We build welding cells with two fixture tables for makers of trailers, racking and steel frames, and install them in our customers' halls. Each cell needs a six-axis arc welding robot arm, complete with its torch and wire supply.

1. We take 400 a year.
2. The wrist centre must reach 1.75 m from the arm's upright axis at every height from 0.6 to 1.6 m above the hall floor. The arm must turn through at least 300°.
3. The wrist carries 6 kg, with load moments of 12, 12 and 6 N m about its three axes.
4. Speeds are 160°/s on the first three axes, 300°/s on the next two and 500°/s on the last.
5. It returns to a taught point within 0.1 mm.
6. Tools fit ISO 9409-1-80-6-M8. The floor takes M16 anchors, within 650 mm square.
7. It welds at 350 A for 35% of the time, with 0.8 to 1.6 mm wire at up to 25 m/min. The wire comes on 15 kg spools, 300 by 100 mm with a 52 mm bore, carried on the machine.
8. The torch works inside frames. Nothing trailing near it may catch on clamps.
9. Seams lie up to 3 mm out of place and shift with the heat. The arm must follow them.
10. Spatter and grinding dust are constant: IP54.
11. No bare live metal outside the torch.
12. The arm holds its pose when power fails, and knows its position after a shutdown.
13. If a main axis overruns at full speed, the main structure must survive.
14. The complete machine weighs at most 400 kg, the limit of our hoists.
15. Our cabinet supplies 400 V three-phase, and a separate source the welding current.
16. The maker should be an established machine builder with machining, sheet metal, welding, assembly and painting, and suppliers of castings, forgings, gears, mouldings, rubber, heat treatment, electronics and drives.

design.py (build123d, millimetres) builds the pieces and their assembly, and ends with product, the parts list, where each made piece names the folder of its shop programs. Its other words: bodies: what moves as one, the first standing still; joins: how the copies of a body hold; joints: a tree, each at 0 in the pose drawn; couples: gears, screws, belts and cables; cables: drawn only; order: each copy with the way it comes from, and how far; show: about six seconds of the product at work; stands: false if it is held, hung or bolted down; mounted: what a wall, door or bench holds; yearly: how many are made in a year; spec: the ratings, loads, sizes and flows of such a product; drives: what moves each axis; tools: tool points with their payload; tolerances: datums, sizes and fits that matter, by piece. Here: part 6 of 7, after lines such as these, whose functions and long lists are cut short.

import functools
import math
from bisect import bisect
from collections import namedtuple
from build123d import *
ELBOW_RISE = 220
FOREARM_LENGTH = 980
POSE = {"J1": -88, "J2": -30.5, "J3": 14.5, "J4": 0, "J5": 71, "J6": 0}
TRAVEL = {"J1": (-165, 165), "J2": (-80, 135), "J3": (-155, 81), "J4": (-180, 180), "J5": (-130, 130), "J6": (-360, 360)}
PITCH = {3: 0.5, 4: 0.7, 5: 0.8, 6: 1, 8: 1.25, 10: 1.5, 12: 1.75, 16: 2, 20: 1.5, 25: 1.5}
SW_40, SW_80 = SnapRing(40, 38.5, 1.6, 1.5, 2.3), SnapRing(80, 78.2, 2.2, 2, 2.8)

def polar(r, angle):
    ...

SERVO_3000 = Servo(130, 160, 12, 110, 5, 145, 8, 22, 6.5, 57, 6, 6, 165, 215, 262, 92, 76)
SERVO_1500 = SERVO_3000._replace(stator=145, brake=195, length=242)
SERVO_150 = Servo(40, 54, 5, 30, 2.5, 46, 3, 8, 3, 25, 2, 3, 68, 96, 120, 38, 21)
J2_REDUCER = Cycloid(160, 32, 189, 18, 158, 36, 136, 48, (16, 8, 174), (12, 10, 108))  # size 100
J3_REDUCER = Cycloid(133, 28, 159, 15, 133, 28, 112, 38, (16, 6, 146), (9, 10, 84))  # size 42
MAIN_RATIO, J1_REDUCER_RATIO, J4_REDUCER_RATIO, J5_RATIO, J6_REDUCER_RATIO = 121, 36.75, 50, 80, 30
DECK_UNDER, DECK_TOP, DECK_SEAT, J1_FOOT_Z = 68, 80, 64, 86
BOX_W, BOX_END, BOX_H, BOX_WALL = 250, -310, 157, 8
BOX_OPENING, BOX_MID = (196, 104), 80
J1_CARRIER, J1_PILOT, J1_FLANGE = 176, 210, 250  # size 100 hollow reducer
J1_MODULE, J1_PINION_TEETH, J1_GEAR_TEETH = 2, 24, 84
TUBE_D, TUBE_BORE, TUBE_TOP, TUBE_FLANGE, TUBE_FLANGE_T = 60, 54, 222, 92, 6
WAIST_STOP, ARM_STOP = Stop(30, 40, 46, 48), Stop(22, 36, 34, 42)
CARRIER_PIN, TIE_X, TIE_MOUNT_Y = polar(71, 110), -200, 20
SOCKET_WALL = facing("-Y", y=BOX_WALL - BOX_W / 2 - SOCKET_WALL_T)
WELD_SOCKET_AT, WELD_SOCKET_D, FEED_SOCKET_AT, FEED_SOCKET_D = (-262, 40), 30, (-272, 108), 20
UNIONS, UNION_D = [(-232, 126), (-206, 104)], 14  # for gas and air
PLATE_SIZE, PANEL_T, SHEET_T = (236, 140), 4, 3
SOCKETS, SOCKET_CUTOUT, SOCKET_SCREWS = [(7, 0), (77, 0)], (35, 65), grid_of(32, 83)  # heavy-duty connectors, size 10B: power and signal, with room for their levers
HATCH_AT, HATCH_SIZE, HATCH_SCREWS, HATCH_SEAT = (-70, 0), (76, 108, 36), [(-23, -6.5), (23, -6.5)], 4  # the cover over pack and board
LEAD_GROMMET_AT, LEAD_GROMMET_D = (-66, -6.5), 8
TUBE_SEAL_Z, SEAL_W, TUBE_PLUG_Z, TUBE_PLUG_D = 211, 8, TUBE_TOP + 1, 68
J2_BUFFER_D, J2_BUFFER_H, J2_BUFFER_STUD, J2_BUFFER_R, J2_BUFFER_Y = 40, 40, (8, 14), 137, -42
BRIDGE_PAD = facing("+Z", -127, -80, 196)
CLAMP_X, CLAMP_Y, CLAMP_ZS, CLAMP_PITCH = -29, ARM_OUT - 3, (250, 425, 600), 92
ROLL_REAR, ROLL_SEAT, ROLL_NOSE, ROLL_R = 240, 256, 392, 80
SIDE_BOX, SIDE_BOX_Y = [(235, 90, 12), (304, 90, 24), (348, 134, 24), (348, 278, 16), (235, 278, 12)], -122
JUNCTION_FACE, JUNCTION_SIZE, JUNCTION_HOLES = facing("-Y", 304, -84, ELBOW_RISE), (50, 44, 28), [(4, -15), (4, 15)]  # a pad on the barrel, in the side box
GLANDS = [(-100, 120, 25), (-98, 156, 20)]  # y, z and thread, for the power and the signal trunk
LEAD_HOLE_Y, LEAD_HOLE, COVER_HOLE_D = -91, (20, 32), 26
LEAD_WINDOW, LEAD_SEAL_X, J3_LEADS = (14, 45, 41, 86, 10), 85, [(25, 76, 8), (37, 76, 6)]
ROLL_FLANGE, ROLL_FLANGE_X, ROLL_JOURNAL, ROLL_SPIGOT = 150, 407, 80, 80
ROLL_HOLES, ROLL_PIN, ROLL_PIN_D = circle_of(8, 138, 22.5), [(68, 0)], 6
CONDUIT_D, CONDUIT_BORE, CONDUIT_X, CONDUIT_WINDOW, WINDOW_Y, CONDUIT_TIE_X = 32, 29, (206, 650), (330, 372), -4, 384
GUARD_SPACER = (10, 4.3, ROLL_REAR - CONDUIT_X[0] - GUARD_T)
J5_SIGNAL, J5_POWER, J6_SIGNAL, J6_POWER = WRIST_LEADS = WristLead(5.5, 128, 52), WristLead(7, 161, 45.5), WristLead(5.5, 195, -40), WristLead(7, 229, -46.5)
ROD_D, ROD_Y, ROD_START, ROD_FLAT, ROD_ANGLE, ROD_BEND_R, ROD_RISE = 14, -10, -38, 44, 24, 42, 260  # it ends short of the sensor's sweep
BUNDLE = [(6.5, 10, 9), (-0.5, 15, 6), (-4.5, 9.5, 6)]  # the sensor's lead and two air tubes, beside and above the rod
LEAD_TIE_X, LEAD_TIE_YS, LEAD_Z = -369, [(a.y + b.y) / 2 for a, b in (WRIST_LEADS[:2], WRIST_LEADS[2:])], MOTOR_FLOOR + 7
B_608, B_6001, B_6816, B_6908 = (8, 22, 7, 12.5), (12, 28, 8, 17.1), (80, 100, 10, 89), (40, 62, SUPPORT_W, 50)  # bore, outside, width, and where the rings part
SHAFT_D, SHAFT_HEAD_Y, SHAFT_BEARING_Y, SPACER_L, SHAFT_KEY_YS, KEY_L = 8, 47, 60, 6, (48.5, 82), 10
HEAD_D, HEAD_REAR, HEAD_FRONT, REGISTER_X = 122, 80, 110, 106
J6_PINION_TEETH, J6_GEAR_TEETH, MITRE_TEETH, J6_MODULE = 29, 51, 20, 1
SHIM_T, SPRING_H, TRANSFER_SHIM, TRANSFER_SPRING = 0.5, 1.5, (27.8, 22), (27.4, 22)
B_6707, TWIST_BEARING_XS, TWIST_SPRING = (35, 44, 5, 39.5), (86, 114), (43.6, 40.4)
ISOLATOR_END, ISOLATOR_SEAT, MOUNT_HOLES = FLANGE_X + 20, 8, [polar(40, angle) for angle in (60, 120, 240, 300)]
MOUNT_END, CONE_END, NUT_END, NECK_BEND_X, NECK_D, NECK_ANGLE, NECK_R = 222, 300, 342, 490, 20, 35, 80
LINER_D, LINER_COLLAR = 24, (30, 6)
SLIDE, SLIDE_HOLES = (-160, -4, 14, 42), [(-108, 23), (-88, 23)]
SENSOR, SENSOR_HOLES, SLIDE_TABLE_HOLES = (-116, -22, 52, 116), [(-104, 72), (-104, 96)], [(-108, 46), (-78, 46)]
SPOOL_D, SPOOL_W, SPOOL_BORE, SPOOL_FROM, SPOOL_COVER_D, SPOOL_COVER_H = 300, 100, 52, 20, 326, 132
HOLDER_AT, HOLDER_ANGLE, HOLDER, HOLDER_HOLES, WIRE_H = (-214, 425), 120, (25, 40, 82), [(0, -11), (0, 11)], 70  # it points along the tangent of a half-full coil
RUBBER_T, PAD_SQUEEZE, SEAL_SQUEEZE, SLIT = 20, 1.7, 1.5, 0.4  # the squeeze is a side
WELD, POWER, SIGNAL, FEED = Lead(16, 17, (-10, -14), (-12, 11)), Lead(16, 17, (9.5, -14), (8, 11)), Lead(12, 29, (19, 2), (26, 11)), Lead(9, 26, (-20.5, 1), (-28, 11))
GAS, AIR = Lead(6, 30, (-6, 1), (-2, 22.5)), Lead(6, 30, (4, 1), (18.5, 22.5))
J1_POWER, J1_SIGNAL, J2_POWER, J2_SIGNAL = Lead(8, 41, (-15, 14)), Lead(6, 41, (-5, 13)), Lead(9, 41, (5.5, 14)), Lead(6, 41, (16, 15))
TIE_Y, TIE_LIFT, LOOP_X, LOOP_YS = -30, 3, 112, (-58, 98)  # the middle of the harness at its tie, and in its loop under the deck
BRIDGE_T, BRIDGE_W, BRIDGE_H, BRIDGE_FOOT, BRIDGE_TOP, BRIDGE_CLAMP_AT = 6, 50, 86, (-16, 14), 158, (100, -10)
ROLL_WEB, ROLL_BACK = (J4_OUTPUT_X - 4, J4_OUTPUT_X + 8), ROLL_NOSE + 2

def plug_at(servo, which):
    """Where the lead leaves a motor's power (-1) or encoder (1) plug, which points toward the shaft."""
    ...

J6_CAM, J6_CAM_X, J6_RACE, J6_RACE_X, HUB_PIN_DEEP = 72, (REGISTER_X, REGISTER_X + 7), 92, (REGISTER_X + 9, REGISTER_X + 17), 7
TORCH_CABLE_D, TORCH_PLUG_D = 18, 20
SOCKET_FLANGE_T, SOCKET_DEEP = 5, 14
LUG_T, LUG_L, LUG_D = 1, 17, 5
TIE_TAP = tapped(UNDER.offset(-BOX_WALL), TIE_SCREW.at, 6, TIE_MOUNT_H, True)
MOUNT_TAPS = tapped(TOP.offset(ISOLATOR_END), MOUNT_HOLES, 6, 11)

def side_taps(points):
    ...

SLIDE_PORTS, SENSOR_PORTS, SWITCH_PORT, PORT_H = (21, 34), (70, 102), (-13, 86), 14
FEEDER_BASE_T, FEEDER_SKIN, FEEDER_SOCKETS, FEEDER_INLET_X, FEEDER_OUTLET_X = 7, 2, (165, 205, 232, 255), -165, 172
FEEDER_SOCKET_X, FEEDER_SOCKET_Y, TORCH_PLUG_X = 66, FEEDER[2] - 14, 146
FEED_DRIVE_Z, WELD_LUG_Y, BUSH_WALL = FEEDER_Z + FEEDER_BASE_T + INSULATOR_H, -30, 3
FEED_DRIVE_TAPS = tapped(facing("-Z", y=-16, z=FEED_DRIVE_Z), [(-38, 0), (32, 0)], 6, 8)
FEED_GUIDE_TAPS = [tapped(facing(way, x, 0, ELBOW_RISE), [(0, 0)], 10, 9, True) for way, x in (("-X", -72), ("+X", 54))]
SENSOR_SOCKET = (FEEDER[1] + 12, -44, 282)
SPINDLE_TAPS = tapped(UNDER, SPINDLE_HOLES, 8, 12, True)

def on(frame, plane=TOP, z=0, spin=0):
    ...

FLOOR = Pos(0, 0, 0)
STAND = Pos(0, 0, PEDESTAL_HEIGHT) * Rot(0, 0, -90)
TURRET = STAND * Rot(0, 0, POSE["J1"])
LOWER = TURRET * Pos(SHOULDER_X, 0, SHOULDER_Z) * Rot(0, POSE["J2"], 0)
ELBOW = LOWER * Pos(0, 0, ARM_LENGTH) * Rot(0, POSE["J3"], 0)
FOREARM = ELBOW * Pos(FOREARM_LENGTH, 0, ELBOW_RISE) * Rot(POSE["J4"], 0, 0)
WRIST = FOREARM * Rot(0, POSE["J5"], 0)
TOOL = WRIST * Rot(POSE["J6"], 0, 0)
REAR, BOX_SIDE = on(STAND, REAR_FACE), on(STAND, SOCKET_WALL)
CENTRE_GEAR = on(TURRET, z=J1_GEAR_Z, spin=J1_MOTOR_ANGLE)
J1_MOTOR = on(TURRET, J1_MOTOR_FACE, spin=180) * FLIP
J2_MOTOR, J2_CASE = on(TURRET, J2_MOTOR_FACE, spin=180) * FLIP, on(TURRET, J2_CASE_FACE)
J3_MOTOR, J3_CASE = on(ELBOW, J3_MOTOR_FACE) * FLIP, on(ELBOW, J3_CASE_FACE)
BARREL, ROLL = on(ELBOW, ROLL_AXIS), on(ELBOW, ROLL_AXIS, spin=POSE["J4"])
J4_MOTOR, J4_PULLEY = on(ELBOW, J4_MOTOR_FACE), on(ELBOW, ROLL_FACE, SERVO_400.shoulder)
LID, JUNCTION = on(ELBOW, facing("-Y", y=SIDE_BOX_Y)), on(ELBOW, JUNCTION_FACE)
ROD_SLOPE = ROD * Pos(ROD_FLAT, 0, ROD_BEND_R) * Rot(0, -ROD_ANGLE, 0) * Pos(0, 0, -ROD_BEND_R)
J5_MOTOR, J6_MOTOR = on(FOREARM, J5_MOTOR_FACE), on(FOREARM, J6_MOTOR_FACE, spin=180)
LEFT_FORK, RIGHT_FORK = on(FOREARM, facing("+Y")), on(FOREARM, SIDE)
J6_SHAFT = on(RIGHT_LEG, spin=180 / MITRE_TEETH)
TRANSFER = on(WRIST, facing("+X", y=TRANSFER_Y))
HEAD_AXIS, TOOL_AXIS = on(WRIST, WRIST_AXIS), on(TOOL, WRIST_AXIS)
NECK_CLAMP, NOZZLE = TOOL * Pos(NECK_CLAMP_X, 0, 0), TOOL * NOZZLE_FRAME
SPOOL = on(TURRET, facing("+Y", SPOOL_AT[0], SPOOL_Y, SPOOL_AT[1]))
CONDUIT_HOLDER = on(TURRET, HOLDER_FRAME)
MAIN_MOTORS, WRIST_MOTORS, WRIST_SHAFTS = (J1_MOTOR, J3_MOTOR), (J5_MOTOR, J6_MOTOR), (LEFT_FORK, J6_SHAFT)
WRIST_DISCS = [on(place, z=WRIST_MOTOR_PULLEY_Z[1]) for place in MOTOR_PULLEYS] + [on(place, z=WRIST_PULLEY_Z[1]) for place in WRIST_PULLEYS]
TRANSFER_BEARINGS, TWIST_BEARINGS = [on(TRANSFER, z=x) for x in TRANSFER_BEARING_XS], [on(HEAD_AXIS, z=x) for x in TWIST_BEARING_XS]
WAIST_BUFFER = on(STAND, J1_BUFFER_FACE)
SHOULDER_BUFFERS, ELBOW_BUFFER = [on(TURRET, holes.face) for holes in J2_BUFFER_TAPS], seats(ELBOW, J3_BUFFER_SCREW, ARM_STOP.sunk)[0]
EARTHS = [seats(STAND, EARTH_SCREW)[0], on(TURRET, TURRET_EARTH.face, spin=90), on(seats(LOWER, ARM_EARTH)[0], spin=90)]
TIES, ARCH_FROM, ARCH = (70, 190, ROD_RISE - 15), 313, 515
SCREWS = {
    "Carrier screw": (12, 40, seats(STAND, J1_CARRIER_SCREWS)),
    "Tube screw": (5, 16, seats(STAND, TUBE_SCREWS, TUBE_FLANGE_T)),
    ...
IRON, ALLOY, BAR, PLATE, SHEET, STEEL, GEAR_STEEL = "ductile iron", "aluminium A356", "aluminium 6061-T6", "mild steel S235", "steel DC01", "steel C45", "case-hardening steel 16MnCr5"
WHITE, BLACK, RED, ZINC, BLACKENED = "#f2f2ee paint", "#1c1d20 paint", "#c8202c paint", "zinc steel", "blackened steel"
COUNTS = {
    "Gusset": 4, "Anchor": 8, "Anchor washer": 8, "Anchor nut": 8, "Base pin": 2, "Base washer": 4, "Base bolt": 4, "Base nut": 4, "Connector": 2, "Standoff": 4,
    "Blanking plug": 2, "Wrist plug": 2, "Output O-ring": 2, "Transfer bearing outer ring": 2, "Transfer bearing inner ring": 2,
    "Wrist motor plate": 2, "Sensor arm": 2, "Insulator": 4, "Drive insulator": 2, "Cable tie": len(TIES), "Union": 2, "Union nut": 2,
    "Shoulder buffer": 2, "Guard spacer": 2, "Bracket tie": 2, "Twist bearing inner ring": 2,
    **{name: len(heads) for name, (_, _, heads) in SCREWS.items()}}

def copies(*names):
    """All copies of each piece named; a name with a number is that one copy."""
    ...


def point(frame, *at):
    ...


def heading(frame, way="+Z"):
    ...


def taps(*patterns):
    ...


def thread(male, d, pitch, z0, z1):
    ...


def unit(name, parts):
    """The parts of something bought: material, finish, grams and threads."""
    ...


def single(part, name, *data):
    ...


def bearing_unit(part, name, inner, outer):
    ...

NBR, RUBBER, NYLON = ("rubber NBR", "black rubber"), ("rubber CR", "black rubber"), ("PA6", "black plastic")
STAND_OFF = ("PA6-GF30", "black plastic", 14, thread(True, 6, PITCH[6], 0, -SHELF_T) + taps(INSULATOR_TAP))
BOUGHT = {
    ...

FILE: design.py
    **bearing_unit("Transfer bearing", "ball bearing 6001 C3, 12 x 28 x 8", 8, 13),
    **bearing_unit("Twist bearing", "ball bearing 6707, 35 x 44 x 5", 7, 8),
    **single("Transfer shim", f"shim ring DIN 988 22 x 28 x {SHIM_T}", "steel", "steel", 0.9),
    **{part: {"bought": f"wave spring washer for a bearing bore of {bore}, 60 N at {SPRING_H}, free height 3", "material": "spring steel", "finish": BLACKENED, "flexible": True}
       for part, bore in (("Transfer wave washer", B_6001[1]), ("Twist wave washer", B_6707[1]))},
    **single("Tube seal", "radial shaft seal 60 x 75 x 8", *NBR, 20),
    **single("Motor seal", "radial shaft seal 40 x 55 x 8", *NBR, 14),
    **single("Carrier seal", "radial shaft seal 60 x 72 x 8", *NBR, 16),
    **single("Rear wrist seal", "radial shaft seal 28 x 35 x 4", *NBR, 3),
    **single("Flange seal", "radial shaft seal 70 x 85 x 8", *NBR, 22),
    **single("End cap", "sealing end cap 38 x 4", *NBR, 6),
    **{f"{axis} O-ring": {"bought": f"O-ring {pilot - 6} x 3", "material": NBR[0], "finish": NBR[1]}
       for axis, pilot in (("J1", J1_PILOT), ("J2", J2_REDUCER.pilot), ("J3", J3_REDUCER.pilot))},
    **single("Key", f"parallel key DIN 6885 A 2 x 2 x {KEY_L}", STEEL, "steel", 0.3),
    "Circlip": {"bought": "circlip DIN 472 22 x 1", "material": "spring steel", "finish": BLACKENED, "flexible": True},
    **{part: {"bought": f"snap ring for shafts SW {size.shaft} x {size.t}", "material": "spring steel", "finish": BLACKENED, "flexible": True}
       for part, size in (("Roll snap ring", SW_80), ("Support snap ring", SW_40))},
    **single("Bearing spacer", f"spacer ring {SHAFT_D} x 11 x {SPACER_L}, ground faces", "steel", "steel", 2),
    **{part: {"bought": f"polyurethane buffer sleeve {stop.sleeve} x {stop.d} x {stop.high}, 92 Shore A", "material": "TPU", "finish": "black rubber", "grams": grams}
       for part, stop, grams in (("Buffer", ARM_STOP, 27), ("Waist buffer", WAIST_STOP, 56))},
    **single("Shoulder buffer", f"polyurethane stop buffer {J2_BUFFER_D} x {J2_BUFFER_H}, 92 Shore A, on a steel plate with an M{J2_BUFFER_STUD[0]} stud", "TPU", "black rubber", 85,
             thread(True, J2_BUFFER_STUD[0], PITCH[J2_BUFFER_STUD[0]], 0, -J2_BUFFER_STUD[1])),
    **single("Blanking plug", "blanking plug 14", *RUBBER, 2),
    **single("Grommet", "slit two-hole grommet 36", *RUBBER, 18),
    **single("Cover grommet", f"grommet {COVER_HOLE_D} for a cable of {TORCH_CABLE_D}", *RUBBER, 4),
    **single("Conduit bush", f"push-in end bush for a tube of {CONDUIT_BORE} bore and a cable of {TORCH_CABLE_D}", *RUBBER, 4),
    **single("Guard spacer", "spacer sleeve {} x {} x {}".format(*GUARD_SPACER), "steel", ZINC, 13),
    **single("Conduit tie", "cable tie 4.8 x 200", *NYLON, 1),
    **single("Bracket tie", "cable tie 4.8 x 120", *NYLON, 0.5),
    **single("Lead grommet", f"grommet {LEAD_GROMMET_D} for a lead of 3", *RUBBER, 0.5),
    **single("Cable gland", f"cable gland M25 x 1.5, insert {POWER.d}", *NYLON, 18, thread(True, 25, PITCH[25], 0, -9)),
    **single("Signal gland", f"cable gland M20 x 1.5, insert {SIGNAL.d}", *NYLON, 12, thread(True, 20, PITCH[20], 0, -9)),
    **single("Cable tie", "hook-and-loop cable tie 12 mm", *NYLON, 1),
    **single("Harness tie", "cable tie 8 mm on a screw mount with M6 insert", *NYLON, 8, taps(TIE_TAP)),
    **single("Earth lug", "ring cable lug M6 for 4 mm2, with toothed face", "copper", "nickel", 2),
    **single("Insulator", "stand-off insulator M6 x 18, 600 V, with brass stud and insert", *STAND_OFF),
    **unit(f"push-in bulkhead union for {GAS.d} mm tube, M{UNION_D} x 1", {
        "Union": ("brass", "nickel", 22, thread(True, UNION_D, 1, 0, -SOCKET_DEEP)), "Union nut": ("brass", "nickel", 4, thread(False, UNION_D, 1, 0, 5))}),
    # each is drawn in one piece with the hood of its floor cable
    **single("Connector", "modular heavy-duty connector size 10B, 500 V, contacts to 40 A, keyed, with hood", "aluminium", "grey paint", 320),
    **unit("welding current panel socket 50-70, 400 A", {
        "Weld socket": (*NYLON, 90, thread(True, WELD_SOCKET_D, 1.5, 0, -SOCKET_DEEP)), "Weld socket nut": ("brass", "brass", 10, thread(False, WELD_SOCKET_D, 1.5, 0, 5))}),
    **unit("keyed panel socket for feeder, sensor and collision switch, 17 poles, 42 V 10 A", {
        "Feeder socket": ("brass", "nickel", 45, thread(True, FEED_SOCKET_D, 1.5, 0, -SOCKET_DEEP)), "Feeder socket nut": ("brass", "nickel", 8, thread(False, FEED_SOCKET_D, 1.5, 0, 5))}),
    **single("Battery pack", "encoder backup pack 3.6 V, two lithium thionyl chloride AA cells with fuse", *NYLON, 55),
    **single("Battery cover", "battery box cover {} x {} x {} with gasket, IP65".format(*HATCH_SIZE), "ABS", "black plastic", 50),
    **single("Junction block", "keyed harness connector block, 500 V 16 A, with earthing foot", *NYLON, 90),
    **single("Insulating flange", "insulating torch flange for ISO 9409-1-80-6-M8, with M6 inserts", "phenolic laminate", "black plastic", 190, taps(MOUNT_TAPS)),
    # the coupling passes current, gas and wire; the mount has two opening contacts for 24 V
    **unit("through-arm MIG torch 350 A with collision mount and endless rotary coupling", {
        "Collision mount": ("aluminium", "aluminium", 600), "Torch body": ("aluminium", BLACK, 520), "Torch nut": ("aluminium", RED, 130),
        "Torch neck": ("stainless steel 304", "steel", 380), "Contact tip": ("copper", "copper", 45), "Gas nozzle": ("copper", "nickel", 110)}),
    **single("Neck liner", f"slit insulating bush {NECK_D} x {LINER_D}, with collars, 180 C", "phenolic laminate", "black plastic", 12),

    # the slide lifts the sensor out of the spatter; it is drawn in one piece, at work
    **single("Sensor slide", "pneumatic slide table, bore 16, stroke 50, spring return", "aluminium", "aluminium", 520, taps(*side_taps(SLIDE_HOLES + SLIDE_TABLE_HOLES))),
    **unit("laser seam sensor 24 V 8 W", {"Seam sensor": ("aluminium", RED, 520, taps(*side_taps(SENSOR_HOLES))), "Sensor hood": ("aluminium", BLACK, 70)}),
    **unit("four-roll wire feeder 24 V 100 W, 0.8 to 1.6 mm, 25 m/min, with insulated drive and outlet, gas and air valves", {
        "Feeder case": ("steel", RED, 1500), "Feeder door": ("steel", RED, 350), "Feeder window": ("PC", "clear", 25), "Feeder drive": ("aluminium", "#55585e paint", 2000, taps(FEED_DRIVE_TAPS, *FEED_GUIDE_TAPS)),
        "Drive insulator": STAND_OFF, "Inlet insulator": (*NYLON, 13), "Outlet insulator": (*NYLON, 6), "Outlet sleeve": (*NYLON, 38), "Outlet knob": (*NYLON, 2), "Weld lead bush": (*NYLON, 5),
        "Feeder inlet": ("brass", "nickel", 80, thread(True, 10, PITCH[10], -72, -64)), "Feeder outlet": ("brass", "brass", 520, thread(True, 10, PITCH[10], 54, 46))}),
    # the nut screws on and the cover latches; thread and catches are not drawn
    **unit("spool holder K300 with friction brake 0.5 N m and dust cover", {
        "Spool spindle": ("steel", ZINC, 700, taps(SPINDLE_TAPS)), "Spool guard": ("PC", "clear", 310), "Spool cover": ("PC", "clear", 620),
        "Spool hub": (*NYLON, 210), "Spool nut": (*NYLON, 30)}),
    **single("Wire spout", "insulating wire spout for a K300 spool cover", "PC", "clear", 15),
    **unit("welding wire 1.2 mm, 15 kg on basket spool BS300", {"Spool basket": ("steel", ZINC, 700), "Wire coil": ("steel", "#b9b4ad steel", 15000)}),
    # its shank lines the whole of the holder, as the wire is live
    **unit("insulating wire conduit coupling M12 with ceramic inlet", {
        "Conduit coupling": (*NYLON, 8, thread(True, 12, PITCH[12], 0, -HOLDER[0])), "Wire eyelet": ("ceramic", "white plastic", 1)}),
}


# ================================================================ what moves
def motor(part, number=1, rotor=False):
    return [f"{part} {name}-{number}" for name in ("stator", "brake", "encoder", "rotor")[:3 + rotor]]


def rings(part, number=1):
    return [f"{part} {ring} ring-{number}" for ring in ("inner", "outer")]


def pulley_set(number):
    """The motors' pulleys are 1 and 2, the shafts' 3 and 4."""
    return [f"Wrist motor pulley-{number}" if number < 3 else f"Wrist pulley-{number - 2}", f"Wrist pulley disc-{number}", f"Wrist disc screw, thread lock-{number}"]


def earth_set(number):
    return [f"Earth lug-{number}", f"Earth screw-{number}"]


J2_WASHERS = [f"Output washer-{k + 1}" for k in range(COUNTS["J2 output screw"])]
J3_WASHERS = [f"Output washer-{len(J2_WASHERS) + k + 1}" for k in range(COUNTS["J3 output screw"])]
ARM_PADS, ARM_CLAMPS = ([f"{name}-{k + 2}" for k in range(len(CLAMP_ZS))] for name in ("Harness pad", "Harness clamp"))
FEEDER_BUSHES = ["Inlet insulator", "Outlet insulator", "Outlet sleeve", "Outlet knob", "Weld lead bush"]
BODIES = {
    "base": ["Foot plate"],
    "turret": ["Turret", "J1 reducer case", "J1 O-ring", "J1 case screw", "Gear bearing outer ring", "Tube seal", *motor("Main motor"), "J1 motor screw", "Grease plug-1", "Grease plug-3",
               "J2 reducer case", "J2 O-ring", "J2 case screw", *motor("Shoulder motor"), "J2 motor screw", "Motor seal-1", "Shoulder buffer", "Tube plug", *earth_set(2),
               "Harness bridge", "Bridge screw, thread lock", "Harness pad-1", "Harness clamp-1", "Bridge clamp screw, thread lock",
               "Spool bracket", "Spool bracket screw, thread lock", "Spool spindle", "Spindle screw, thread lock", "Spool guard",
               "Spool cover", "Wire spout", "Conduit holder", "Holder screw", "Conduit coupling", "Wire eyelet"],
    "lower arm": ["Lower arm", "J2 reducer output", "J2 output screw", "J3 reducer output", "J3 output screw", *J2_WASHERS, *J3_WASHERS, "Grease plug-4", "Grease plug-5", "Blanking plug",
                  "Output O-ring", "Output pin-2", "Output pin-3", *earth_set(3), *ARM_PADS, *ARM_CLAMPS, "Arm clamp screw, thread lock"],
    "elbow": ["Elbow housing", "J3 reducer case", "J3 O-ring", "J3 case screw", *motor("Main motor", 2), "J3 motor screw", "Motor seal-2", "Grease plug-6", "Buffer", "Stop bush", "Buffer screw", "Lead seal",
              "Junction lid", "Lid screw", "Junction block", "Junction screw", "Cable gland", "Signal gland", "Grommet", "J4 reducer case", "J4 case screw", "Roll bearing outer ring",
              "Torch conduit", "Conduit bush", "Conduit tie", "Pulley guard", "Guard spacer", "Guard screw, thread lock", "Conduit screw, thread lock",
              "Roll motor plate", "Roll plate screw", *motor("Roll motor"), "J4 motor screw", "J4 belt", "Roll belt cover", "Cover grommet", "Roll cover screw",
              "Feeder shelf", "Shelf screw, thread lock", "Insulator", "Feeder screw", "Feeder case", "Feeder door", "Feeder window", "Feeder drive", "Drive insulator", "Feed drive screw", "Feeder inlet", "Feeder outlet",
              *FEEDER_BUSHES, "Rod foot", "Rod foot screw", "Cable rod", "Cable tie"],
    "forearm": ["Forearm", "Forearm screw", "Roll shaft", "Roll shaft screw", "J4 reducer output", "Roll bearing inner ring", "Roll snap ring", "Left belt cover", "Right belt cover",
                "Belt cover screw", "Wrist motor plate", "Wrist plate screw, thread lock", *motor("Wrist motor"), *motor("Wrist motor", 2), "J5 motor screw", "J6 motor screw", "J5 belt", "J6 belt",
                "J5 reducer case", "Input cap", "J5 case screw", "Shaft bearing outer ring-1", "Shaft bearing outer ring-2", "Circlip-1", "Circlip-2",
                "Support bearing outer ring", "Roll pin", "Fork seal", "Lead bracket", "Lead bracket screw, thread lock", "Bracket tie"],
    "wrist": ["Wrist body", "J5 reducer output", "J5 output screw", "Trunnion", "Trunnion screw", "Support bearing inner ring", "Support snap ring", "Shaft bearing outer ring-3", "Shaft bearing outer ring-4",
              "Circlip-3", "Circlip-4", "End cap", "Transfer bearing outer ring", "Bearing retainer", "Retainer screw, thread lock", "J6 reducer case", "Rear wrist seal", "Wrist nose",
              "Flange seal", "Nose screw", "Wrist plug", "Trunnion shim", "Transfer shim", "Transfer wave washer", "Twist bearing outer ring-1"],
    "tool": ["Tool flange", "Hub screw, thread lock", "Hub pin", "J6 reducer output", "Wrist tube", "Tool pin", "Insulating flange", "Insulating flange screw",
             "Collision mount", "Mount screw", "Torch body", "Torch nut", "Torch neck", "Contact tip", "Neck liner", "Twist bearing outer ring-2", "Twist wave washer",
             "Gas nozzle", "Neck clamp", "Neck clamp cap", "Neck clamp screw", "Sensor arm", "Sensor arm screw", "Sensor slide", "Sensor plate", "Sensor plate screw", "Seam sensor", "Sensor hood"],
    "J1 input": ["Centre gear", "Centre gear screw, thread lock", "J1 reducer input", "Gear bearing inner ring"],
    "J1 rotor": ["Main motor rotor-1", "Waist pinion", "Pinion disc", "Pinion screw, thread lock"],
    "J2 rotor": ["Shoulder motor rotor", "J2 input gear", "Input gear screw, thread lock-1"],
    "J3 rotor": ["Main motor rotor-2", "J3 input gear", "Input gear screw, thread lock-2"],
    "J4 input": ["J4 wave generator", "Roll pulley", "Roll pulley screw, thread lock"],
    "J4 rotor": ["Roll motor rotor", "Roll motor pulley", "Roll pulley disc", "Roll disc screw, thread lock"],
    "J5 input": ["Pulley shaft-1", "J5 wave generator", "Key-1", "Key-2", "Shaft bearing inner ring-1", "Shaft bearing inner ring-2", "Bearing spacer-1", *pulley_set(3)],
    "J5 rotor": ["Wrist motor rotor-1", *pulley_set(1)],
    "J6 input": ["J6 reducer input", "Twist gear", "Twist bearing inner ring"],
    "J6 pinion": ["Transfer shaft", "Twist pinion", "Mitre gear-2", "Key-5", "Key-6", "Transfer bearing inner ring"],
    "J6 cross shaft": ["Pulley shaft-2", "Mitre gear-1", "Key-3", "Key-4", "Shaft bearing inner ring-3", "Shaft bearing inner ring-4", "Bearing spacer-2", *pulley_set(4)],
    "J6 rotor": ["Wrist motor rotor-2", *pulley_set(2)],
    "spool": ["Spool hub", "Spool basket", "Wire coil", "Spool nut"],
}


def hinge(name, parent, frame, way="+Z", moves=None):
    limits = {"range": [end - POSE[name] for end in TRAVEL[name]]} if name in TRAVEL else {}
    return {"name": name, "type": "hinge", "on": parent, "moves": moves or name, "at": point(frame, 0, 0, 0), "axis": heading(frame, way), **limits}


JOINTS = [
    hinge("J1", "base", TURRET, "+Z", "turret"), hinge("J2", "turret", LOWER, "+Y", "lower arm"), hinge("J3", "lower arm", ELBOW, "+Y", "elbow"),
    hinge("J4", "elbow", on(ROLL, z=ROLL_NOSE), "+Z", "forearm"), hinge("J5", "forearm", WRIST, "+Y", "wrist"), hinge("J6", "wrist", on(TOOL_AXIS, z=J6_RACE_X[0]), "+Z", "tool"),
    hinge("J1 input", "turret", CENTRE_GEAR), hinge("J1 rotor", "turret", J1_MOTOR, "-Z"), hinge("J2 rotor", "turret", J2_MOTOR, "-Z"), hinge("J3 rotor", "elbow", J3_MOTOR, "-Z"),
    hinge("J4 input", "elbow", J4_PULLEY, "-Z"), hinge("J4 rotor", "elbow", J4_MOTOR, "-Z"),
    hinge("J5 input", "forearm", on(LEFT_FORK, z=SHAFT_BEARING_Y)), hinge("J5 rotor", "forearm", J5_MOTOR),
    hinge("J6 input", "wrist", on(HEAD_AXIS, z=REGISTER_X)), hinge("J6 pinion", "wrist", TRANSFER_BEARINGS[1]),
    hinge("J6 cross shaft", "wrist", on(J6_SHAFT, z=SHAFT_BEARING_Y)), hinge("J6 rotor", "forearm", J6_MOTOR),
    {**hinge("spool", "turret", on(SPOOL, z=SPOOL_FROM)), "holds_by": copies("Spool spindle", "Spool hub")}]


def geared(follows, drive, ratio, *between, **more):
    return {"follows": follows, "drive": drive, "ratio": ratio, "between": copies(*between), **more}


def belted(follows, drive, belt, *between):
    return {"follows": follows, "drive": drive, "between": copies(*between), "belt": f"{belt}-1"}


COUPLES = [
    geared("J1 input", "J1", J1_REDUCER_RATIO, "J1 reducer input", "J1 reducer carrier", unit=True),
    geared("J1 rotor", "J1 input", -J1_GEAR_TEETH / J1_PINION_TEETH, "Waist pinion", "Centre gear"),
    geared("J2 rotor", "J2", MAIN_RATIO, "J2 input gear", "J2 reducer output", unit=True),
    geared("J3 rotor", "J3", -MAIN_RATIO, "J3 input gear", "J3 reducer output", unit=True),
    geared("J4 input", "J4", -J4_REDUCER_RATIO, "J4 wave generator", "J4 reducer output", unit=True),
    belted("J4 rotor", "J4 input", "J4 belt", "Roll motor pulley", "Roll pulley"),
    geared("J5 input", "J5", -J5_RATIO, "J5 wave generator", "J5 reducer output", unit=True),
    belted("J5 rotor", "J5 input", "J5 belt", "Wrist motor pulley-1", "Wrist pulley-1"),
    geared("J6 input", "J6", -J6_REDUCER_RATIO, "J6 reducer input", "J6 reducer output", unit=True),
    geared("J6 pinion", "J6 input", -J6_GEAR_TEETH / J6_PINION_TEETH, "Twist pinion", "Twist gear"),
    geared("J6 cross shaft", "J6 pinion", -1, "Mitre gear-1", "Mitre gear-2"),
    belted("J6 rotor", "J6 cross shaft", "J6 belt", "Wrist motor pulley-2", "Wrist pulley-2")]  # this motor also makes up each turn of J5


def drive(joint, part, number, rated, peak, speed, **more):
    return {"joint": joint, "by": [f"{part} stator-{number}", f"{part} rotor-{number}"], "rated": rated, "peak": peak, "speed": speed, "brake": True, **more}


DRIVES = [drive("J1", "Main motor", 1, 510, 1500, 160), drive("J2", "Shoulder motor", 1, 970, 2450, 160), drive("J3", "Main motor", 2, 412, 1030, 160),
          drive("J4", "Roll motor", 1, 70, 200, 300), drive("J5", "Wrist motor", 1, 26, 56, 300), drive("J6", "Wrist motor", 2, 15, 35, 500, **{"with": "J5"})]


def joined(how, piece, *others):
    return [[a, b, how] for a in copies(piece) for b in copies(*others)]


# Covers, the lid, the connector plate, the motors' flanges and the joints of the wrist's head are laid on liquid gasket, which is not drawn
# Pins, standoffs, seals and the stock mitre gear grip by their own oversize, and are drawn at their nominal sizes
JOINS = [
    *joined("weld", "Column", "Foot plate", "Mid flange", "Gusset"), *joined("weld", "Foot plate", "Gusset"), *joined("weld", "Riser", "Mid flange", "Top plate"),
    *joined("weld", "Cable rod", "Rod foot"), *joined("press", "Top plate", "Base pin"), *joined("press", "Connector plate", "Standoff"),
    *joined("press", "Turret", "Tube seal", "Tube plug", "Motor seal-1"), *joined("press", "Centre gear", "Gear bearing inner ring"),
    *joined("press", "J1 reducer carrier", "Output pin-1"), *joined("press", "J2 reducer output", "Output pin-2"), *joined("press", "J3 reducer output", "Output pin-3"),
    *joined("press", "Lower arm", "Blanking plug"), *joined("press", "Elbow housing", "Motor seal-2", "Grommet", "Lead seal"), *joined("press", "Forearm", "Roll pin", "Fork seal"),
    *joined("press", "J1 reducer carrier", "Carrier seal"), *joined("snap", "Connector plate", "Lead grommet"), *joined("snap", "Roll belt cover", "Cover grommet"), *joined("press", "Torch conduit", "Conduit bush"),
    *joined("press", "Roll shaft", "Roll bearing inner ring"), *joined("tie", "Torch conduit", "Conduit tie"), *joined("tie", "Lead bracket", "Bracket tie"), *joined("press", "Trunnion", "Support bearing inner ring"),
    *joined("press", "Wrist body", "End cap", "Rear wrist seal"), *joined("press", "Wrist nose", "Flange seal"), *joined("press", "Tool flange", "Tool pin"), *joined("glue", "Tool flange", "Wrist tube"),
    *joined("press", "Transfer shaft", "Twist pinion", "Mitre gear-2", "Transfer bearing inner ring"), *joined("press", "J6 reducer input", "Twist gear", "Twist bearing inner ring"), *joined("press", "J6 reducer output", "Hub pin"),
    *joined("glue", "Torch neck", "Neck liner"), *joined("clamp", "Neck liner", "Neck clamp", "Neck clamp cap"),
    *joined("tie", "Cable rod", "Cable tie"), *joined("glue", "Feeder door", "Feeder window"),
    *joined("press", "Feeder outlet", "Outlet sleeve", "Outlet knob"), *joined("glue", "Spool cover", "Wire spout")]


# ================================================================ order of assembly
def first(*names):
    return {"put": copies(*names)}


def put(frame, way, travel, *names):
    return {"put": [copy for name in names for copy in ([name] if name[0] == "@" else copies(name))], "from": heading(frame, way), "travel": travel}


def wound(*names):
    """Ties are wound on; the endless belts are slipped over their pulleys before the outer discs go on"""
    return {"put": copies(*names), "in_place": "wound"}


def screw_in(name, *numbers, sunk=0):
    """One step for each side that these screws come from."""
    size, length, heads = SCREWS[name]
    sides = {}
    for k in numbers or range(1, len(heads) + 1):
        sides.setdefault(tuple(heading(heads[k - 1])), []).append(f"{name}-{k}")
    return [{"put": names, "from": list(way), "travel": length + 2 + sunk} for way, names in sides.items()]


def along_path(frame, copy, *moves):
    return {"put": [copy], "path": [[round(v, 3) for v in (frame * Pos(*way)).position - frame.position] for way in moves]}


def group(name, *steps):
    return {"group": name, "steps": list(steps)}


def stop_steps(frame, stop, sleeve, pin, screw):
    length = stop.sunk + stop.high
    return [put(frame, "+Z", 25, sleeve), put(frame, "+Z", length + 5, pin), *screw_in(screw, sunk=length)]


def pulley_step(k):
    return put(WRIST_DISCS[k - 1], "+Z", 25, pulley_set(k)[0])


def disc_steps(k):
    return [put(WRIST_DISCS[k - 1], "+Z", 10, pulley_set(k)[1]), *screw_in("Wrist disc screw, thread lock", k)]


def earth_steps(k):
    return [put(EARTHS[k - 1], "+Z", 70, f"Earth lug-{k}"), *screw_in("Earth screw", k)]


def with_washers(name, washers):
    """These screws come with their washers captive under the head."""
    sets, length = list(zip(copies(name), washers)), SCREWS[name][1]
    return [*[group(screw, first(screw), put(LOWER, "+Y", length + 2, washer)) for screw, washer in sets], put(LOWER, "-Y", length + 2, *[f"@{screw}" for screw, _ in sets])]


def main_axis_groups(axis, k, case, frame, part, number):
    return [group(f"{axis} reducer", first(f"{axis} reducer case", f"{axis} reducer output"), put(case, "-Z", 35, f"{axis} O-ring"), put(case, "+Z", 15, f"Output pin-{k + 1}")),
            group(f"{axis} motor", first(*motor(part, number, True)), put(frame, "+Z", 60, f"{axis} input gear"), *screw_in("Input gear screw, thread lock", k))]


def main_axis_steps(axis, k, case, frame):
    return [put(frame, "-Z", 30, f"Motor seal-{k}"), put(case, "+Z", 50, f"@{axis} reducer"), *screw_in(f"{axis} case screw"),
            put(frame, "-Z", 200, f"@{axis} motor"), *screw_in(f"{axis} motor screw")]


def cross_shaft_groups(axis, k, hub, housing):
    shaft = WRIST_SHAFTS[k - 1]
    return [group(f"{axis} housing", first(housing), *[put(shaft, "+Z", 20, f"Circlip-{2 * k - j}") for j in (1, 0)]),
            group(f"{axis} shaft", first(f"Pulley shaft-{k}"), put(shaft, "+X", 6, f"Key-{2 * k - 1}"), put(shaft, "+Z", 55, hub), put(shaft, "+Z", 45, *rings("Shaft bearing", 2 * k - 1)),
                  put(shaft, "+Z", 35, f"Bearing spacer-{k}"), put(shaft, "+Z", 45, f"@{axis} housing"), put(shaft, "+Z", 30, *rings("Shaft bearing", 2 * k))),
            group(f"{axis} motor", first(*motor("Wrist motor", k, True)), put(WRIST_MOTORS[k - 1], "+Z", 25, f"Wrist motor plate-{k}"), *screw_in(f"{axis} motor screw"), pulley_step(k), *disc_steps(k))]


ORDER = [
    first("Anchor"), put(FLOOR, "+Z", 50, "Foot plate"), put(FLOOR, "+Z", 20, "Column"), put(FLOOR, "+Z", 20, "Gusset"), put(FLOOR, "+Z", 20, "Mid flange"),
    put(FLOOR, "+Z", 20, "Riser"), put(FLOOR, "+Z", 20, "Top plate"), put(FLOOR, "+Z", 35, "Anchor washer"), put(FLOOR, "+Z", 35, "Anchor nut"), put(FLOOR, "+Z", 20, "Base pin"),

    group("J1 reducer", first("J1 reducer case", "J1 reducer carrier", "J1 reducer input"), put(TURRET, "+Z", 40, "J1 O-ring"), put(TURRET, "+Z", 10, "Centre gear"),
          *screw_in("Centre gear screw, thread lock"), put(TURRET, "+Z", 15, *rings("Gear bearing")), put(STAND, "-Z", 12, "Carrier seal", "Output pin-1")),
    group("base", first("Base"), put(STAND, "+Z", 90, "Drain O-ring"), put(STAND, "-Y", 15, "Grease plug-2")),
    group("waist", first("Turret"), put(TURRET, "-Z", 90, "Tube seal"), put(TURRET, "-Z", 80, "@J1 reducer"), *screw_in("J1 case screw"), put(STAND, "-Z", 80, "@base"),
          *screw_in("Carrier screw"), put(STAND, "-Z", 240, "Cable tube"), *screw_in("Tube screw"),
          *earth_steps(1), along_path(STAND, "Harness tie-1", (0, 0, 35), (-140, 0, 0)), *screw_in("Harness tie screw"),
          put(STAND, "-Z", 15, "Loop floor"), *screw_in("Loop floor screw, thread lock")),
    put(STAND, "+Z", 25, "@waist"), put(STAND, "+Z", 10, "Base washer"), put(STAND, "+Z", 70, "Base bolt"), put(STAND, "-Z", 25, "Base nut"),
    *stop_steps(WAIST_BUFFER, WAIST_STOP, "Waist buffer", "Waist stop", "Waist stop screw"),
    group("J1 motor", first(*motor("Main motor", 1, True)), put(J1_MOTOR, "+Z", 60, "Waist pinion"), put(J1_MOTOR, "+Z", 10, "Pinion disc"), *screw_in("Pinion screw, thread lock")),
    put(TURRET, "+Z", 75, "@J1 motor"), *screw_in("J1 motor screw"), put(TURRET, "+Z", 15, "Grease plug-1"), put(TURRET, "+Z", 25, "Tube plug"), *earth_steps(2),

    *main_axis_groups("J2", 1, J2_CASE, J2_MOTOR, "Shoulder motor", 1), *main_axis_steps("J2", 1, J2_CASE, J2_MOTOR),
    *[put(buffer, "+Z", 16, f"Shoulder buffer-{k}") for k, buffer in enumerate(SHOULDER_BUFFERS, 1)],
    group("lower arm", first("Lower arm"), put(LOWER, "+Y", 50, "Output O-ring"), put(LOWER, "+Y", 12, "Blanking plug")),
    put(LOWER, "-Y", 60, "@lower arm"), *with_washers("J2 output screw", J2_WASHERS),
    put(TURRET, "+Y", 15, "Grease plug-3"), put(LOWER, "-Y", 15, "Grease plug-4"), *earth_steps(3),

    *main_axis_groups("J3", 2, J3_CASE, J3_MOTOR, "Main motor", 2),
    group("elbow", first("Elbow housing"), along_path(ELBOW, "Lead seal-1", (-30, 0, 0), (0, 0, -20), (0, 90, 0)), *main_axis_steps("J3", 2, J3_CASE, J3_MOTOR),
          put(ELBOW, "+Y", 15, "Grease plug-6"), *stop_steps(ELBOW_BUFFER, ARM_STOP, "Buffer", "Stop bush", "Buffer screw"),
          put(ROLL, "-Z", 70, "J4 reducer case", "J4 reducer output", "J4 wave generator"), *screw_in("J4 case screw"),
          put(ROLL, "-Z", 10, "Roll motor plate"), *screw_in("Roll plate screw"), put(ROLL, "+Z", 60, *motor("Roll motor", 1, True)), *screw_in("J4 motor screw"),
          put(ROLL, "-Z", 30, "Roll motor pulley"), put(ROLL, "-Z", 12, "Cable gland", "Signal gland"), put(ELBOW, "+Y", 12, "Grommet")),
    put(ELBOW, "+Y", 50, "@elbow"), *with_washers("J3 output screw", J3_WASHERS), put(LOWER, "-Y", 15, "Grease plug-5"),

    *cross_shaft_groups("J5", 1, "J5 wave generator", "Input cap"), *cross_shaft_groups("J6", 2, "Mitre gear-1", "Trunnion"),
    group("transfer shaft", first("Transfer shaft"), put(TRANSFER, "-Z", 30, *rings("Transfer bearing", 1)), put(TRANSFER, "+Z", 30, *rings("Transfer bearing", 2)),
          put(TRANSFER, "+Z", 20, "Transfer wave washer"), put(TRANSFER, "+Z", 20, "Bearing retainer"), put(TRANSFER, "+X", 6, "Key-5", "Key-6"), put(TRANSFER, "-Z", 20, "Mitre gear-2"), put(TRANSFER, "+Z", 15, "Twist pinion")),
    group("J6 reducer", first("J6 reducer case", "J6 reducer input", "J6 reducer output"), put(HEAD_AXIS, "-Z", 22, "Twist gear"), put(HEAD_AXIS, "+Z", 10, "Hub pin"),
          put(HEAD_AXIS, "-Z", 10, *rings("Twist bearing", 1)), put(HEAD_AXIS, "+Z", 25, *rings("Twist bearing", 2))),
    group("nose", first("Wrist nose"), put(HEAD_AXIS, "+Z", 12, "Flange seal")),
    group("tool flange", first("Tool flange"), put(TOOL_AXIS, "+Z", 12, "Tool pin"), put(TOOL_AXIS, "+Z", 75, "Wrist tube"), put(TOOL_AXIS, "-Z", 45, "Twist wave washer")),
    group("wrist", first("Wrist body"), put(WRIST, "-X", 12, "Wrist plug-1"), put(WRIST, "+Y", 12, "Wrist plug-2"), put(WRIST, "+X", 90, "Transfer shim")),
    group("roll shaft", first("Roll shaft"), put(ROLL, "-Z", 180, *rings("Roll bearing")), put(ROLL, "-Z", 90, "Roll snap ring")),
    group("forearm", first("Forearm"), along_path(FOREARM, "Fork seal-1", (55, 0, 0), (0, 0, -100)),
          put(WRIST, "+X", 160, "@wrist"), put(FOREARM, "+Y", 70, "J5 reducer case", "J5 reducer output"), *screw_in("J5 output screw"),
          put(FOREARM, "+Y", 45, "@J5 shaft"), *screw_in("J5 case screw"), put(FOREARM, "-Y", 70, "End cap"), put(WRIST, "+X", 110, "@transfer shaft"), *screw_in("Retainer screw, thread lock"),
          put(FOREARM, "-Y", 35, "Trunnion shim"), put(FOREARM, "-Y", 45, "@J6 shaft"), *screw_in("Trunnion screw"), put(FOREARM, "-Y", 35, *rings("Support bearing")), put(FOREARM, "-Y", 25, "Support snap ring"),
          put(WRIST, "+X", 30, "Rear wrist seal"), put(WRIST, "+X", 30, "@J6 reducer"), put(WRIST, "+X", 30, "@nose"), *screw_in("Nose screw"),
          put(WRIST, "+X", 70, "@tool flange"), *screw_in("Hub screw, thread lock"),
          put(LEFT_FORK, "+X", 6, "Key-2"), put(J6_SHAFT, "+X", 6, "Key-4"), pulley_step(3), pulley_step(4), put(FOREARM, "-X", 15, "Roll pin")),
    put(ROLL, "+Z", 105, "@roll shaft"), *screw_in("Roll shaft screw", sunk=ROLL_FLANGE_X - ROLL_WEB[1]),
    put(ROLL, "-Z", 30, "Roll pulley"), *screw_in("Roll pulley screw, thread lock"), wound("J4 belt"), put(ROLL, "-Z", 15, "Roll pulley disc"), *screw_in("Roll disc screw, thread lock"),
    group("conduit", first("Torch conduit"), put(ROLL, "+Z", 12, "Conduit bush"), wound("Conduit tie")),
    put(ROLL, "-Z", 10, "Guard spacer"), put(ROLL, "-Z", 10, "Pulley guard"), *screw_in("Guard screw, thread lock"), put(ROLL, "+Z", 210, "@conduit"), *screw_in("Conduit screw, thread lock"),
    put(FOREARM, "+X", 260, "@forearm"),
    *[along_path(ROLL, screw, (0, 0, SCREWS["Forearm screw"][1] + 2), (*at, 0)) for screw, at in zip(copies("Forearm screw"), ROLL_HOLES)],
    group("lead bracket", first("Lead bracket"), wound("Bracket tie")), along_path(FOREARM, "@lead bracket", (0, -3, 0), (41, 0, 0), (0, -150, 0)), *screw_in("Lead bracket screw, thread lock"),
    put(FOREARM, "+Y", 140, "@J5 motor"), put(FOREARM, "-Y", 140, "@J6 motor"), wound("J5 belt"), wound("J6 belt"), *disc_steps(3), *disc_steps(4), *screw_in("Wrist plate screw, thread lock"),
    put(FOREARM, "+Y", 20, "Left belt cover"), put(FOREARM, "-Y", 20, "Right belt cover"), *screw_in("Belt cover screw"),

    put(TURRET, "+Z", 20, "Harness bridge"), *screw_in("Bridge screw, thread lock"), put(TURRET, "+Z", 20, "Harness pad-1"), put(TURRET, "+Z", 30, "Harness clamp-1"),
    *screw_in("Bridge clamp screw, thread lock"),
    put(LOWER, "-Y", 20, *ARM_PADS), put(LOWER, "-Y", 30, *ARM_CLAMPS), *screw_in("Arm clamp screw, thread lock"),
    put(LID, "+Z", 45, "Junction block"), *screw_in("Junction screw"), put(LID, "+Z", 10, "Junction lid"), *screw_in("Lid screw"),
    put(ROLL, "-Z", 35, "Roll belt cover"), *screw_in("Roll cover screw"), put(ROLL, "-Z", 10, "Cover grommet"),
    put(BOX_SIDE, "+Z", 25, "Weld socket", "Feeder socket", "Union"),
    *[along_path(STAND, nut, (0, 25, 0), (BOX_END + 40 - x, 30, BOX_MID - z), (-70, 0, 0))
      for nut, (x, z) in zip(copies("Weld socket nut", "Feeder socket nut", "Union nut"), (WELD_SOCKET_AT, FEED_SOCKET_AT, *UNIONS))],
    group("connectors", first("Connector plate"), put(REAR, "+Z", 12, "Standoff"), put(REAR, "+Z", 20, "Connector"), *screw_in("Connector screw"),
          put(REAR, "+Z", 15, "Battery board", "Lead grommet"), *screw_in("Board screw"), put(REAR, "+Z", 15, "Battery pack"), *screw_in("Battery screw")),
    put(REAR, "+Z", 25, "@connectors"), *screw_in("Connector plate screw, thread lock"), put(REAR, "+Z", 25, "Battery cover"), *screw_in("Battery cover screw", sunk=HATCH_SIZE[2]),

    put(ELBOW, "+Z", 20, "Feeder shelf"), *screw_in("Shelf screw, thread lock"), put(ELBOW, "+Z", 20, "Insulator"),
    group("feeder", first("Feeder case", "Feeder door", "Feeder window", "Feeder drive", "Drive insulator", "Feeder inlet", "Feeder outlet", *FEEDER_BUSHES), *screw_in("Feed drive screw")),
    put(ELBOW, "+Z", 30, "@feeder"), *screw_in("Feeder screw"),
    group("rod", first("Rod foot"), put(ELBOW, "+Z", 15, "Cable rod")), put(ELBOW, "+Z", 15, "@rod"), *screw_in("Rod foot screw"), wound("Cable tie"),
    put(TOOL, "+X", 15, "Insulating flange"), *screw_in("Insulating flange screw", sunk=12),
    put(TOOL, "+X", 15, "Collision mount", "Torch body", "Torch nut"), *screw_in("Mount screw", sunk=MOUNT_END - ISOLATOR_END),
    group("neck", first("Torch neck", "Contact tip", "Gas nozzle"), put(TOOL, "-X", 120, "Neck liner")), put(TOOL, "+X", 45, "@neck"),
    put(TOOL, "+Z", 15, "Neck clamp"), put(TOOL, "-Z", 15, "Neck clamp cap"), *screw_in("Neck clamp screw"),
    group("sensor", first("Sensor slide"), put(NOZZLE, "+Z", 15, "Seam sensor", "Sensor hood"), put(TOOL, "+Y", 10, "Sensor plate"), *screw_in("Sensor plate screw")),
    put(TOOL, "+Y", 10, "Sensor arm-1"), put(TOOL, "-Y", 10, "Sensor arm-2"), put(NOZZLE, "+Z", 25, "@sensor"), *screw_in("Sensor arm screw"),
    put(TURRET, "+Y", 15, "Spool bracket"), *screw_in("Spool bracket screw, thread lock"), put(SPOOL, "+Z", 15, "Spool spindle", "Spool guard", "Spool hub"), *screw_in("Spindle screw, thread lock"),
    put(SPOOL, "+Z", 115, "Spool basket", "Wire coil"), put(SPOOL, "+Z", 12, "Spool nut"),
    group("spool cover", first("Spool cover"), put(CONDUIT_HOLDER, "+X", 15, "Wire spout")), put(SPOOL, "+Z", 120, "@spool cover"),
    put(SPOOL, "+Z", 15, "Conduit holder"), *screw_in("Holder screw"), put(CONDUIT_HOLDER, "+X", 35, "Conduit coupling", "Wire eyelet")]


# ================================================================ cables
LINKS = {"base": STAND, "turret": TURRET, "lower arm": LOWER, "elbow": ELBOW, "forearm": FOREARM, "wrist": WRIST, "tool": TOOL}


def via(link, *points, frame=None):
    return [(link, ((frame or LINKS[link]) * Pos(*p)).position) for p in points]


def cable(d, finish, *runs):
    """A cable along straight runs, each corner rounded as widely as its runs allow; a point in line with its neighbours is held."""
    links, points = zip(*[stop for run in runs for stop in run])
    legs = [b - a for a, b in zip(points, points[1:])]
    turns = [0, *(math.tan(math.radians(a.get_angle(b) / 2)) for a, b in zip(legs, legs[1:])), 0]
    radii = [leg.length / max(a + b, 1e-6) for leg, a, b in zip(legs, turns, turns[1:])]
    stops = [(links[0], points[0], legs[0])]
    for k in range(1, len(legs)):
        cut = turns[k] * min(radii[k - 1:k + 1]) if turns[k] > 1e-3 else 0
        stops += [(links[k], points[k] + leg.normalized() * way * cut, leg) for way, leg in ((-1, legs[k - 1]), (1, legs[k]))]
    stops.append((links[-1], points[-1], legs[-1]))
    kept = [stop for stop, after in zip(stops, stops[1:]) if (after[1] - stop[1]).length > 2] + stops[-1:]
    return {"d": d, "finish": finish, "through": [[link, [round(v, 2) for v in at], [round(v, 4) for v in way.normalized()]] for link, at, way in kept]}


def at_tie(lead):
    return Vector(TIE_X - 4, TIE_Y + lead.tube[0], lead.low + TIE_LIFT)


def from_connector(lead, socket, dz):
    """In one S from a connector's insert to the tie."""
    start, end = Vector(BOX_END - PANEL_T + SOCKET_DEEP, socket[0], BOX_MID + dz), at_tie(lead)
    reach = Vector((end - start).length ** 2 / (4 * (end.X - start.X)), 0, 0)
    return lead, [start, start + reach, end - reach]


def from_side(lead, socket, y, *run):
    """From a socket in the box's right wall."""
    x, z = socket
    return lead, [(x, SOCKET_WALL.origin.Y + SOCKET_DEEP, z), (x, y, z), *run]


def through_base(lead, run):
    """From a socket to the tie, in a loop of 0.8 m under the deck that takes J1's twist, and up the cable tube. It lies untwisted at J1 = 0."""
    (x, y), low, tie = lead.tube, lead.low, at_tie(lead)
    half_way = Vector(x, y, (DECK_UNDER + TUBE_TOP) / 2).rotate(Axis.Z, POSE["J1"] / 2)
    return (via("base", *run, tie, tie + (44, 0, 0), (-60, LOOP_YS[0] + x, low), (LOOP_X - x, LOOP_YS[0] + x, low), (LOOP_X - x, LOOP_YS[1] - x, low),
                (x - 8, LOOP_YS[1] - x, low), (x, y, low), (x, y, DECK_UNDER), (x, y, DECK_UNDER + 10), half_way)
            + via("turret", (x, y, TUBE_TOP - 12), (x, y, TUBE_PLUG_Z), (x, y, TUBE_PLUG_Z + RUBBER_T)))


def trunk(lead, run):
    """Over the bridge, in a loop round J2 and up the lower arm."""
    o, h = lead.clamp
    x, y, z = BRIDGE_PAD.origin + (*BRIDGE_CLAMP_AT, BRIDGE_H) + (o, 0, h)
    across, out = CLAMP_X - o, CLAMP_Y - h
    return (through_base(lead, run)
            + via("turret", (*lead.tube, z), (x, y + 22, z), (x, y - 16, z), (x, -205 + o, z), (105 - 0.5 * o, -204 + o - h, 194 + 1.1 * o + h))
            + via("lower arm", (across, out - 4, -30), (across, out, 130), *((across, out, z) for z in (CLAMP_ZS[0] - 20, CLAMP_ZS[1], CLAMP_ZS[2] + 20)), (across, out, 690)))


def behind_elbow(lead, z, out=0):
    """A free loop round J3, outside the plane that the lower arm sweeps."""
    o, h = lead.clamp
    return via("elbow", (-112 - o, CLAMP_Y - h, -25), (-112 - o, CLAMP_Y - h - out, z))


def to_feeder(lead, run, socket, end=FEEDER_SOCKET_Y, out=0):
    z = FEEDER_SOCKETS[socket]
    return cable(lead.d, FLEX, trunk(lead, run), behind_elbow(lead, z, out), via("elbow", *[(FEEDER_SOCKET_X, y, z) for y in (CLAMP_Y - lead.clamp[1] - out, FEEDER_SOCKET_Y - 4, end)]))


def to_gland(lead, run, z, gland, x):
    at = gland[:2]
    return cable(lead.d, FLEX, trunk(lead, run), behind_elbow(lead, z), via("elbow", (70, CLAMP_Y - lead.clamp[1], z), (150, *at), (ROLL_REAR - 30, *at)),
                 via("elbow", (ROLL_REAR + 10, *at), (x, *at), (x, JUNCTION_Y, JUNCTION_UNDER)))


def to_plug(link, motor, servo, which, *leads):
    x, y, z = plug_at(servo, which)
    return via(link, *((x, y, z + lead) for lead in (*leads, 0)), frame=motor)


def wrist_lead(lead, motor, which, sixths):
    """From the junction block behind the pulley's guard, through the conduit and out of its window to the tie.
    From there to the lead bracket it lies in a slack coil, which winds up to a radius of 21 and opens to 41 as J4 turns."""
    inside, outside = (polar(r, lead.angle) for r in ((CONDUIT_BORE - lead.d) / 2 - 0.1, (CONDUIT_D + lead.d) / 2 + 0.1))
    hole, back = (LEAD_HOLE_Y, 7.25 * (1.5 - WRIST_LEADS.index(lead))), CONDUIT_X[0] - 21.5
    coil = [(COIL_X + COIL_STEP * k, *polar(COIL_R, lead.angle + 60 * k)) for k in range(1, sixths + 1)]
    plug = (FOREARM.inverse() * motor * Pos(*plug_at(SERVO_150, which))).position
    return cable(lead.d, FLEX,
                 via("elbow", (JUNCTION_FACE.origin.X - JUNCTION_SIZE[0] / 2, *hole), (CONDUIT_X[0], *hole), (back, *hole), (back, *inside), (CONDUIT_X[0], *inside),
                     (CONDUIT_WINDOW[0], *inside), (CONDUIT_WINDOW[0] + 10, *inside), (CONDUIT_WINDOW[1] - 10, *outside), (CONDUIT_WINDOW[1], *outside),
                     (CONDUIT_TIE_X + 4, *outside), (FOREARM_LENGTH + COIL_X - 8, *outside), frame=ELBOW * Pos(0, 0, ELBOW_RISE)),
                 via("forearm", *coil, (LEAD_TIE_X - 22, lead.y, LEAD_Z), (LEAD_TIE_X - 4, lead.y, LEAD_Z), (LEAD_TIE_X + 4, lead.y, LEAD_Z),
                     (plug.X - 22, lead.y, LEAD_Z), (plug.X, lead.y, LEAD_Z), plug))


def sensor_lead(k, finish, socket_z, *port):
    """Along the rod, in a hanging loop on the right of the wrist, and down on to the sensor."""
    (y, z, d), (x0, y0, z0) = BUNDLE[k], SENSOR_SOCKET
    (u, v), lift = port, z - BUNDLE[0][1]
    return cable(d, finish, via("elbow", (x0, y0 + y, z0 + socket_z), (x0 + 22, y0 + y, z0 + socket_z), (222, ROD_Y + y, 336 + lift)),
                 via("elbow", (0, y, z + 3), (TIES[0] - 20, y, z), (ARCH_FROM, y, z), (ARCH, y, z), frame=ROD_SLOPE),
                 via("elbow", (880 + lift, -135 + y, 290)), via("wrist", (190 + lift, -120 + y, -135), (345 + lift, -75 + y, -25)),
                 via("tool", (-205 - lift, -30 + y, v - 50), (u - 62, 0, v), (u - PORT_H, 0, v), frame=NOZZLE))


FLEX, GREY, BLUE, EARTH_CORE = "black rubber", "#c3ccd6 plastic", "#2d8fd5 plastic", "#9bb52a plastic"
POWER_PINS, SIGNAL_PINS = SOCKETS

JUNCTION_UNDER, JUNCTION_Y = ELBOW_RISE - JUNCTION_SIZE[1] / 2, SIDE_BOX_Y + 19
COIL_X, COIL_STEP, COIL_R, TORCH_CABLE_Y = -567, 15.5, 33, 2.5


def to_lug(link, k, lead):
    return via(link, (-LUG_L - lead, 0, LUG_D / 2), (-LUG_L, 0, LUG_D / 2), frame=EARTHS[k])


def from_junction(x, y, z):
    return via("elbow", (x, y, JUNCTION_UNDER), (x, y, z))


def through_seal(k):
    y, z, _ = J3_LEADS[k]
    return via("elbow", (LEAD_SEAL_X + RUBBER_T + 25, y, z), (LEAD_SEAL_X - 5, y, z))


# Supply rails, all from the control cabinet or the welding source, fused there, by floor cables to the base's sockets:
#   three servo channels, 400 V three-phase with earth; peak 14 A (J1, J3), 27 A (J2): power connector
#   three servo channels, 200 V three-phase with earth, from the cabinet's transformer; peak 8 A (J4), 4 A (J5, J6): power connector
#   24 V, 3.5 A for the six brakes, one output each, two cores in each motor's power lead: power connector
#   5 V, 0.9 A and a serial pair for each of the six encoders: signal connector
#   3.6 V, 0.3 mA from the backup pack, through the battery board, to the encoders: signal connector
#   24 V, 6 A for the feeder's motor and valves; 24 V, 0.4 A and two screened Ethernet pairs from the seam sensor to the controller: feeder socket
#   24 V, 20 mA through the collision mount's two opening contacts, by way of the sensor's lead, to the controller's stop input: feeder socket
#   welding current on 70 mm2, 350 A at 32 V for 35% of the time (207 A rms): weld socket; it returns through the work's own clamp
#   shielding gas at 3 bar and air at 6 bar, to the feeder's valves: the two unions
# Earth has its own screw in the base; each motor's earth core bonds the link that carries it, a strap the lower arm, and the junction block's foot the elbow housing.
# All lines are torsion-rated robot cable and tube, for 360 degrees a metre and 90 C; the trunks get their keyed inserts after they are threaded through the glands.
# J1 and J2 have their own power and encoder leads; those of J3 to J6 share two trunks as far as the junction block:
# 24 x 0.75 mm2, screened, for power and brakes, and 12 screened pairs of 0.14 mm2 for the encoders.
# The stop buttons, on the cabinet and the pendant, and the collision switch cut the drives, the brakes' 24 V, the arc and the wire feed in two channels.
CABLES = [
    to_gland(*from_connector(POWER, POWER_PINS, -22), 190, GLANDS[0], 310), to_gland(*from_connector(SIGNAL, SIGNAL_PINS, -20), 220, GLANDS[1], 288),
    to_feeder(*from_side(WELD, WELD_SOCKET_AT, -89, at_tie(WELD) - (34, 0, 0)), 0, WELD_LUG_Y), to_feeder(*from_side(FEED, FEED_SOCKET_AT, -84, at_tie(FEED) - (20, 0, 0)), 3, out=30),
    to_feeder(*from_side(GAS, UNIONS[0], -94, (-235, -50, 45), at_tie(GAS) - (9, 0, 0)), 1), to_feeder(*from_side(AIR, UNIONS[1], -70, (-276, -50, 44), at_tie(AIR) - (8, 0, 0)), 2),
    cable(4, EARTH_CORE, via("base", *[(BOX_END - PANEL_T + SOCKET_DEEP + x, POWER_PINS[0], BOX_MID + 26) for x in (0, 20)], (-195, 58, 56)), to_lug("base", 0, 30)),
    cable(4, EARTH_CORE, to_lug("turret", 1, 45)[::-1], via("turret", (118, -184, 303)), via("lower arm", (24, -186, -60)), to_lug("lower arm", 2, 28)),
    cable(J1_POWER.d, FLEX, through_base(*from_connector(J1_POWER, POWER_PINS, 10)), via("turret", (*J1_POWER.tube, 272), (-80, -8, 290), (-132, 14, 305)), to_plug("turret", J1_MOTOR, SERVO_1500, -1, 36)),
    cable(J1_SIGNAL.d, FLEX, through_base(*from_connector(J1_SIGNAL, SIGNAL_PINS, 8)), via("turret", (*J1_SIGNAL.tube, 290), (-70, -6, 312)), to_plug("turret", J1_MOTOR, SERVO_1500, 1, 85)),
    cable(J2_POWER.d, FLEX, through_base(*from_connector(J2_POWER, POWER_PINS, -4)), via("turret", (*J2_POWER.tube, 290), (30, 118, 306), (120, 120, 322)), to_plug("turret", J2_MOTOR, SERVO_3000, -1, 48)),
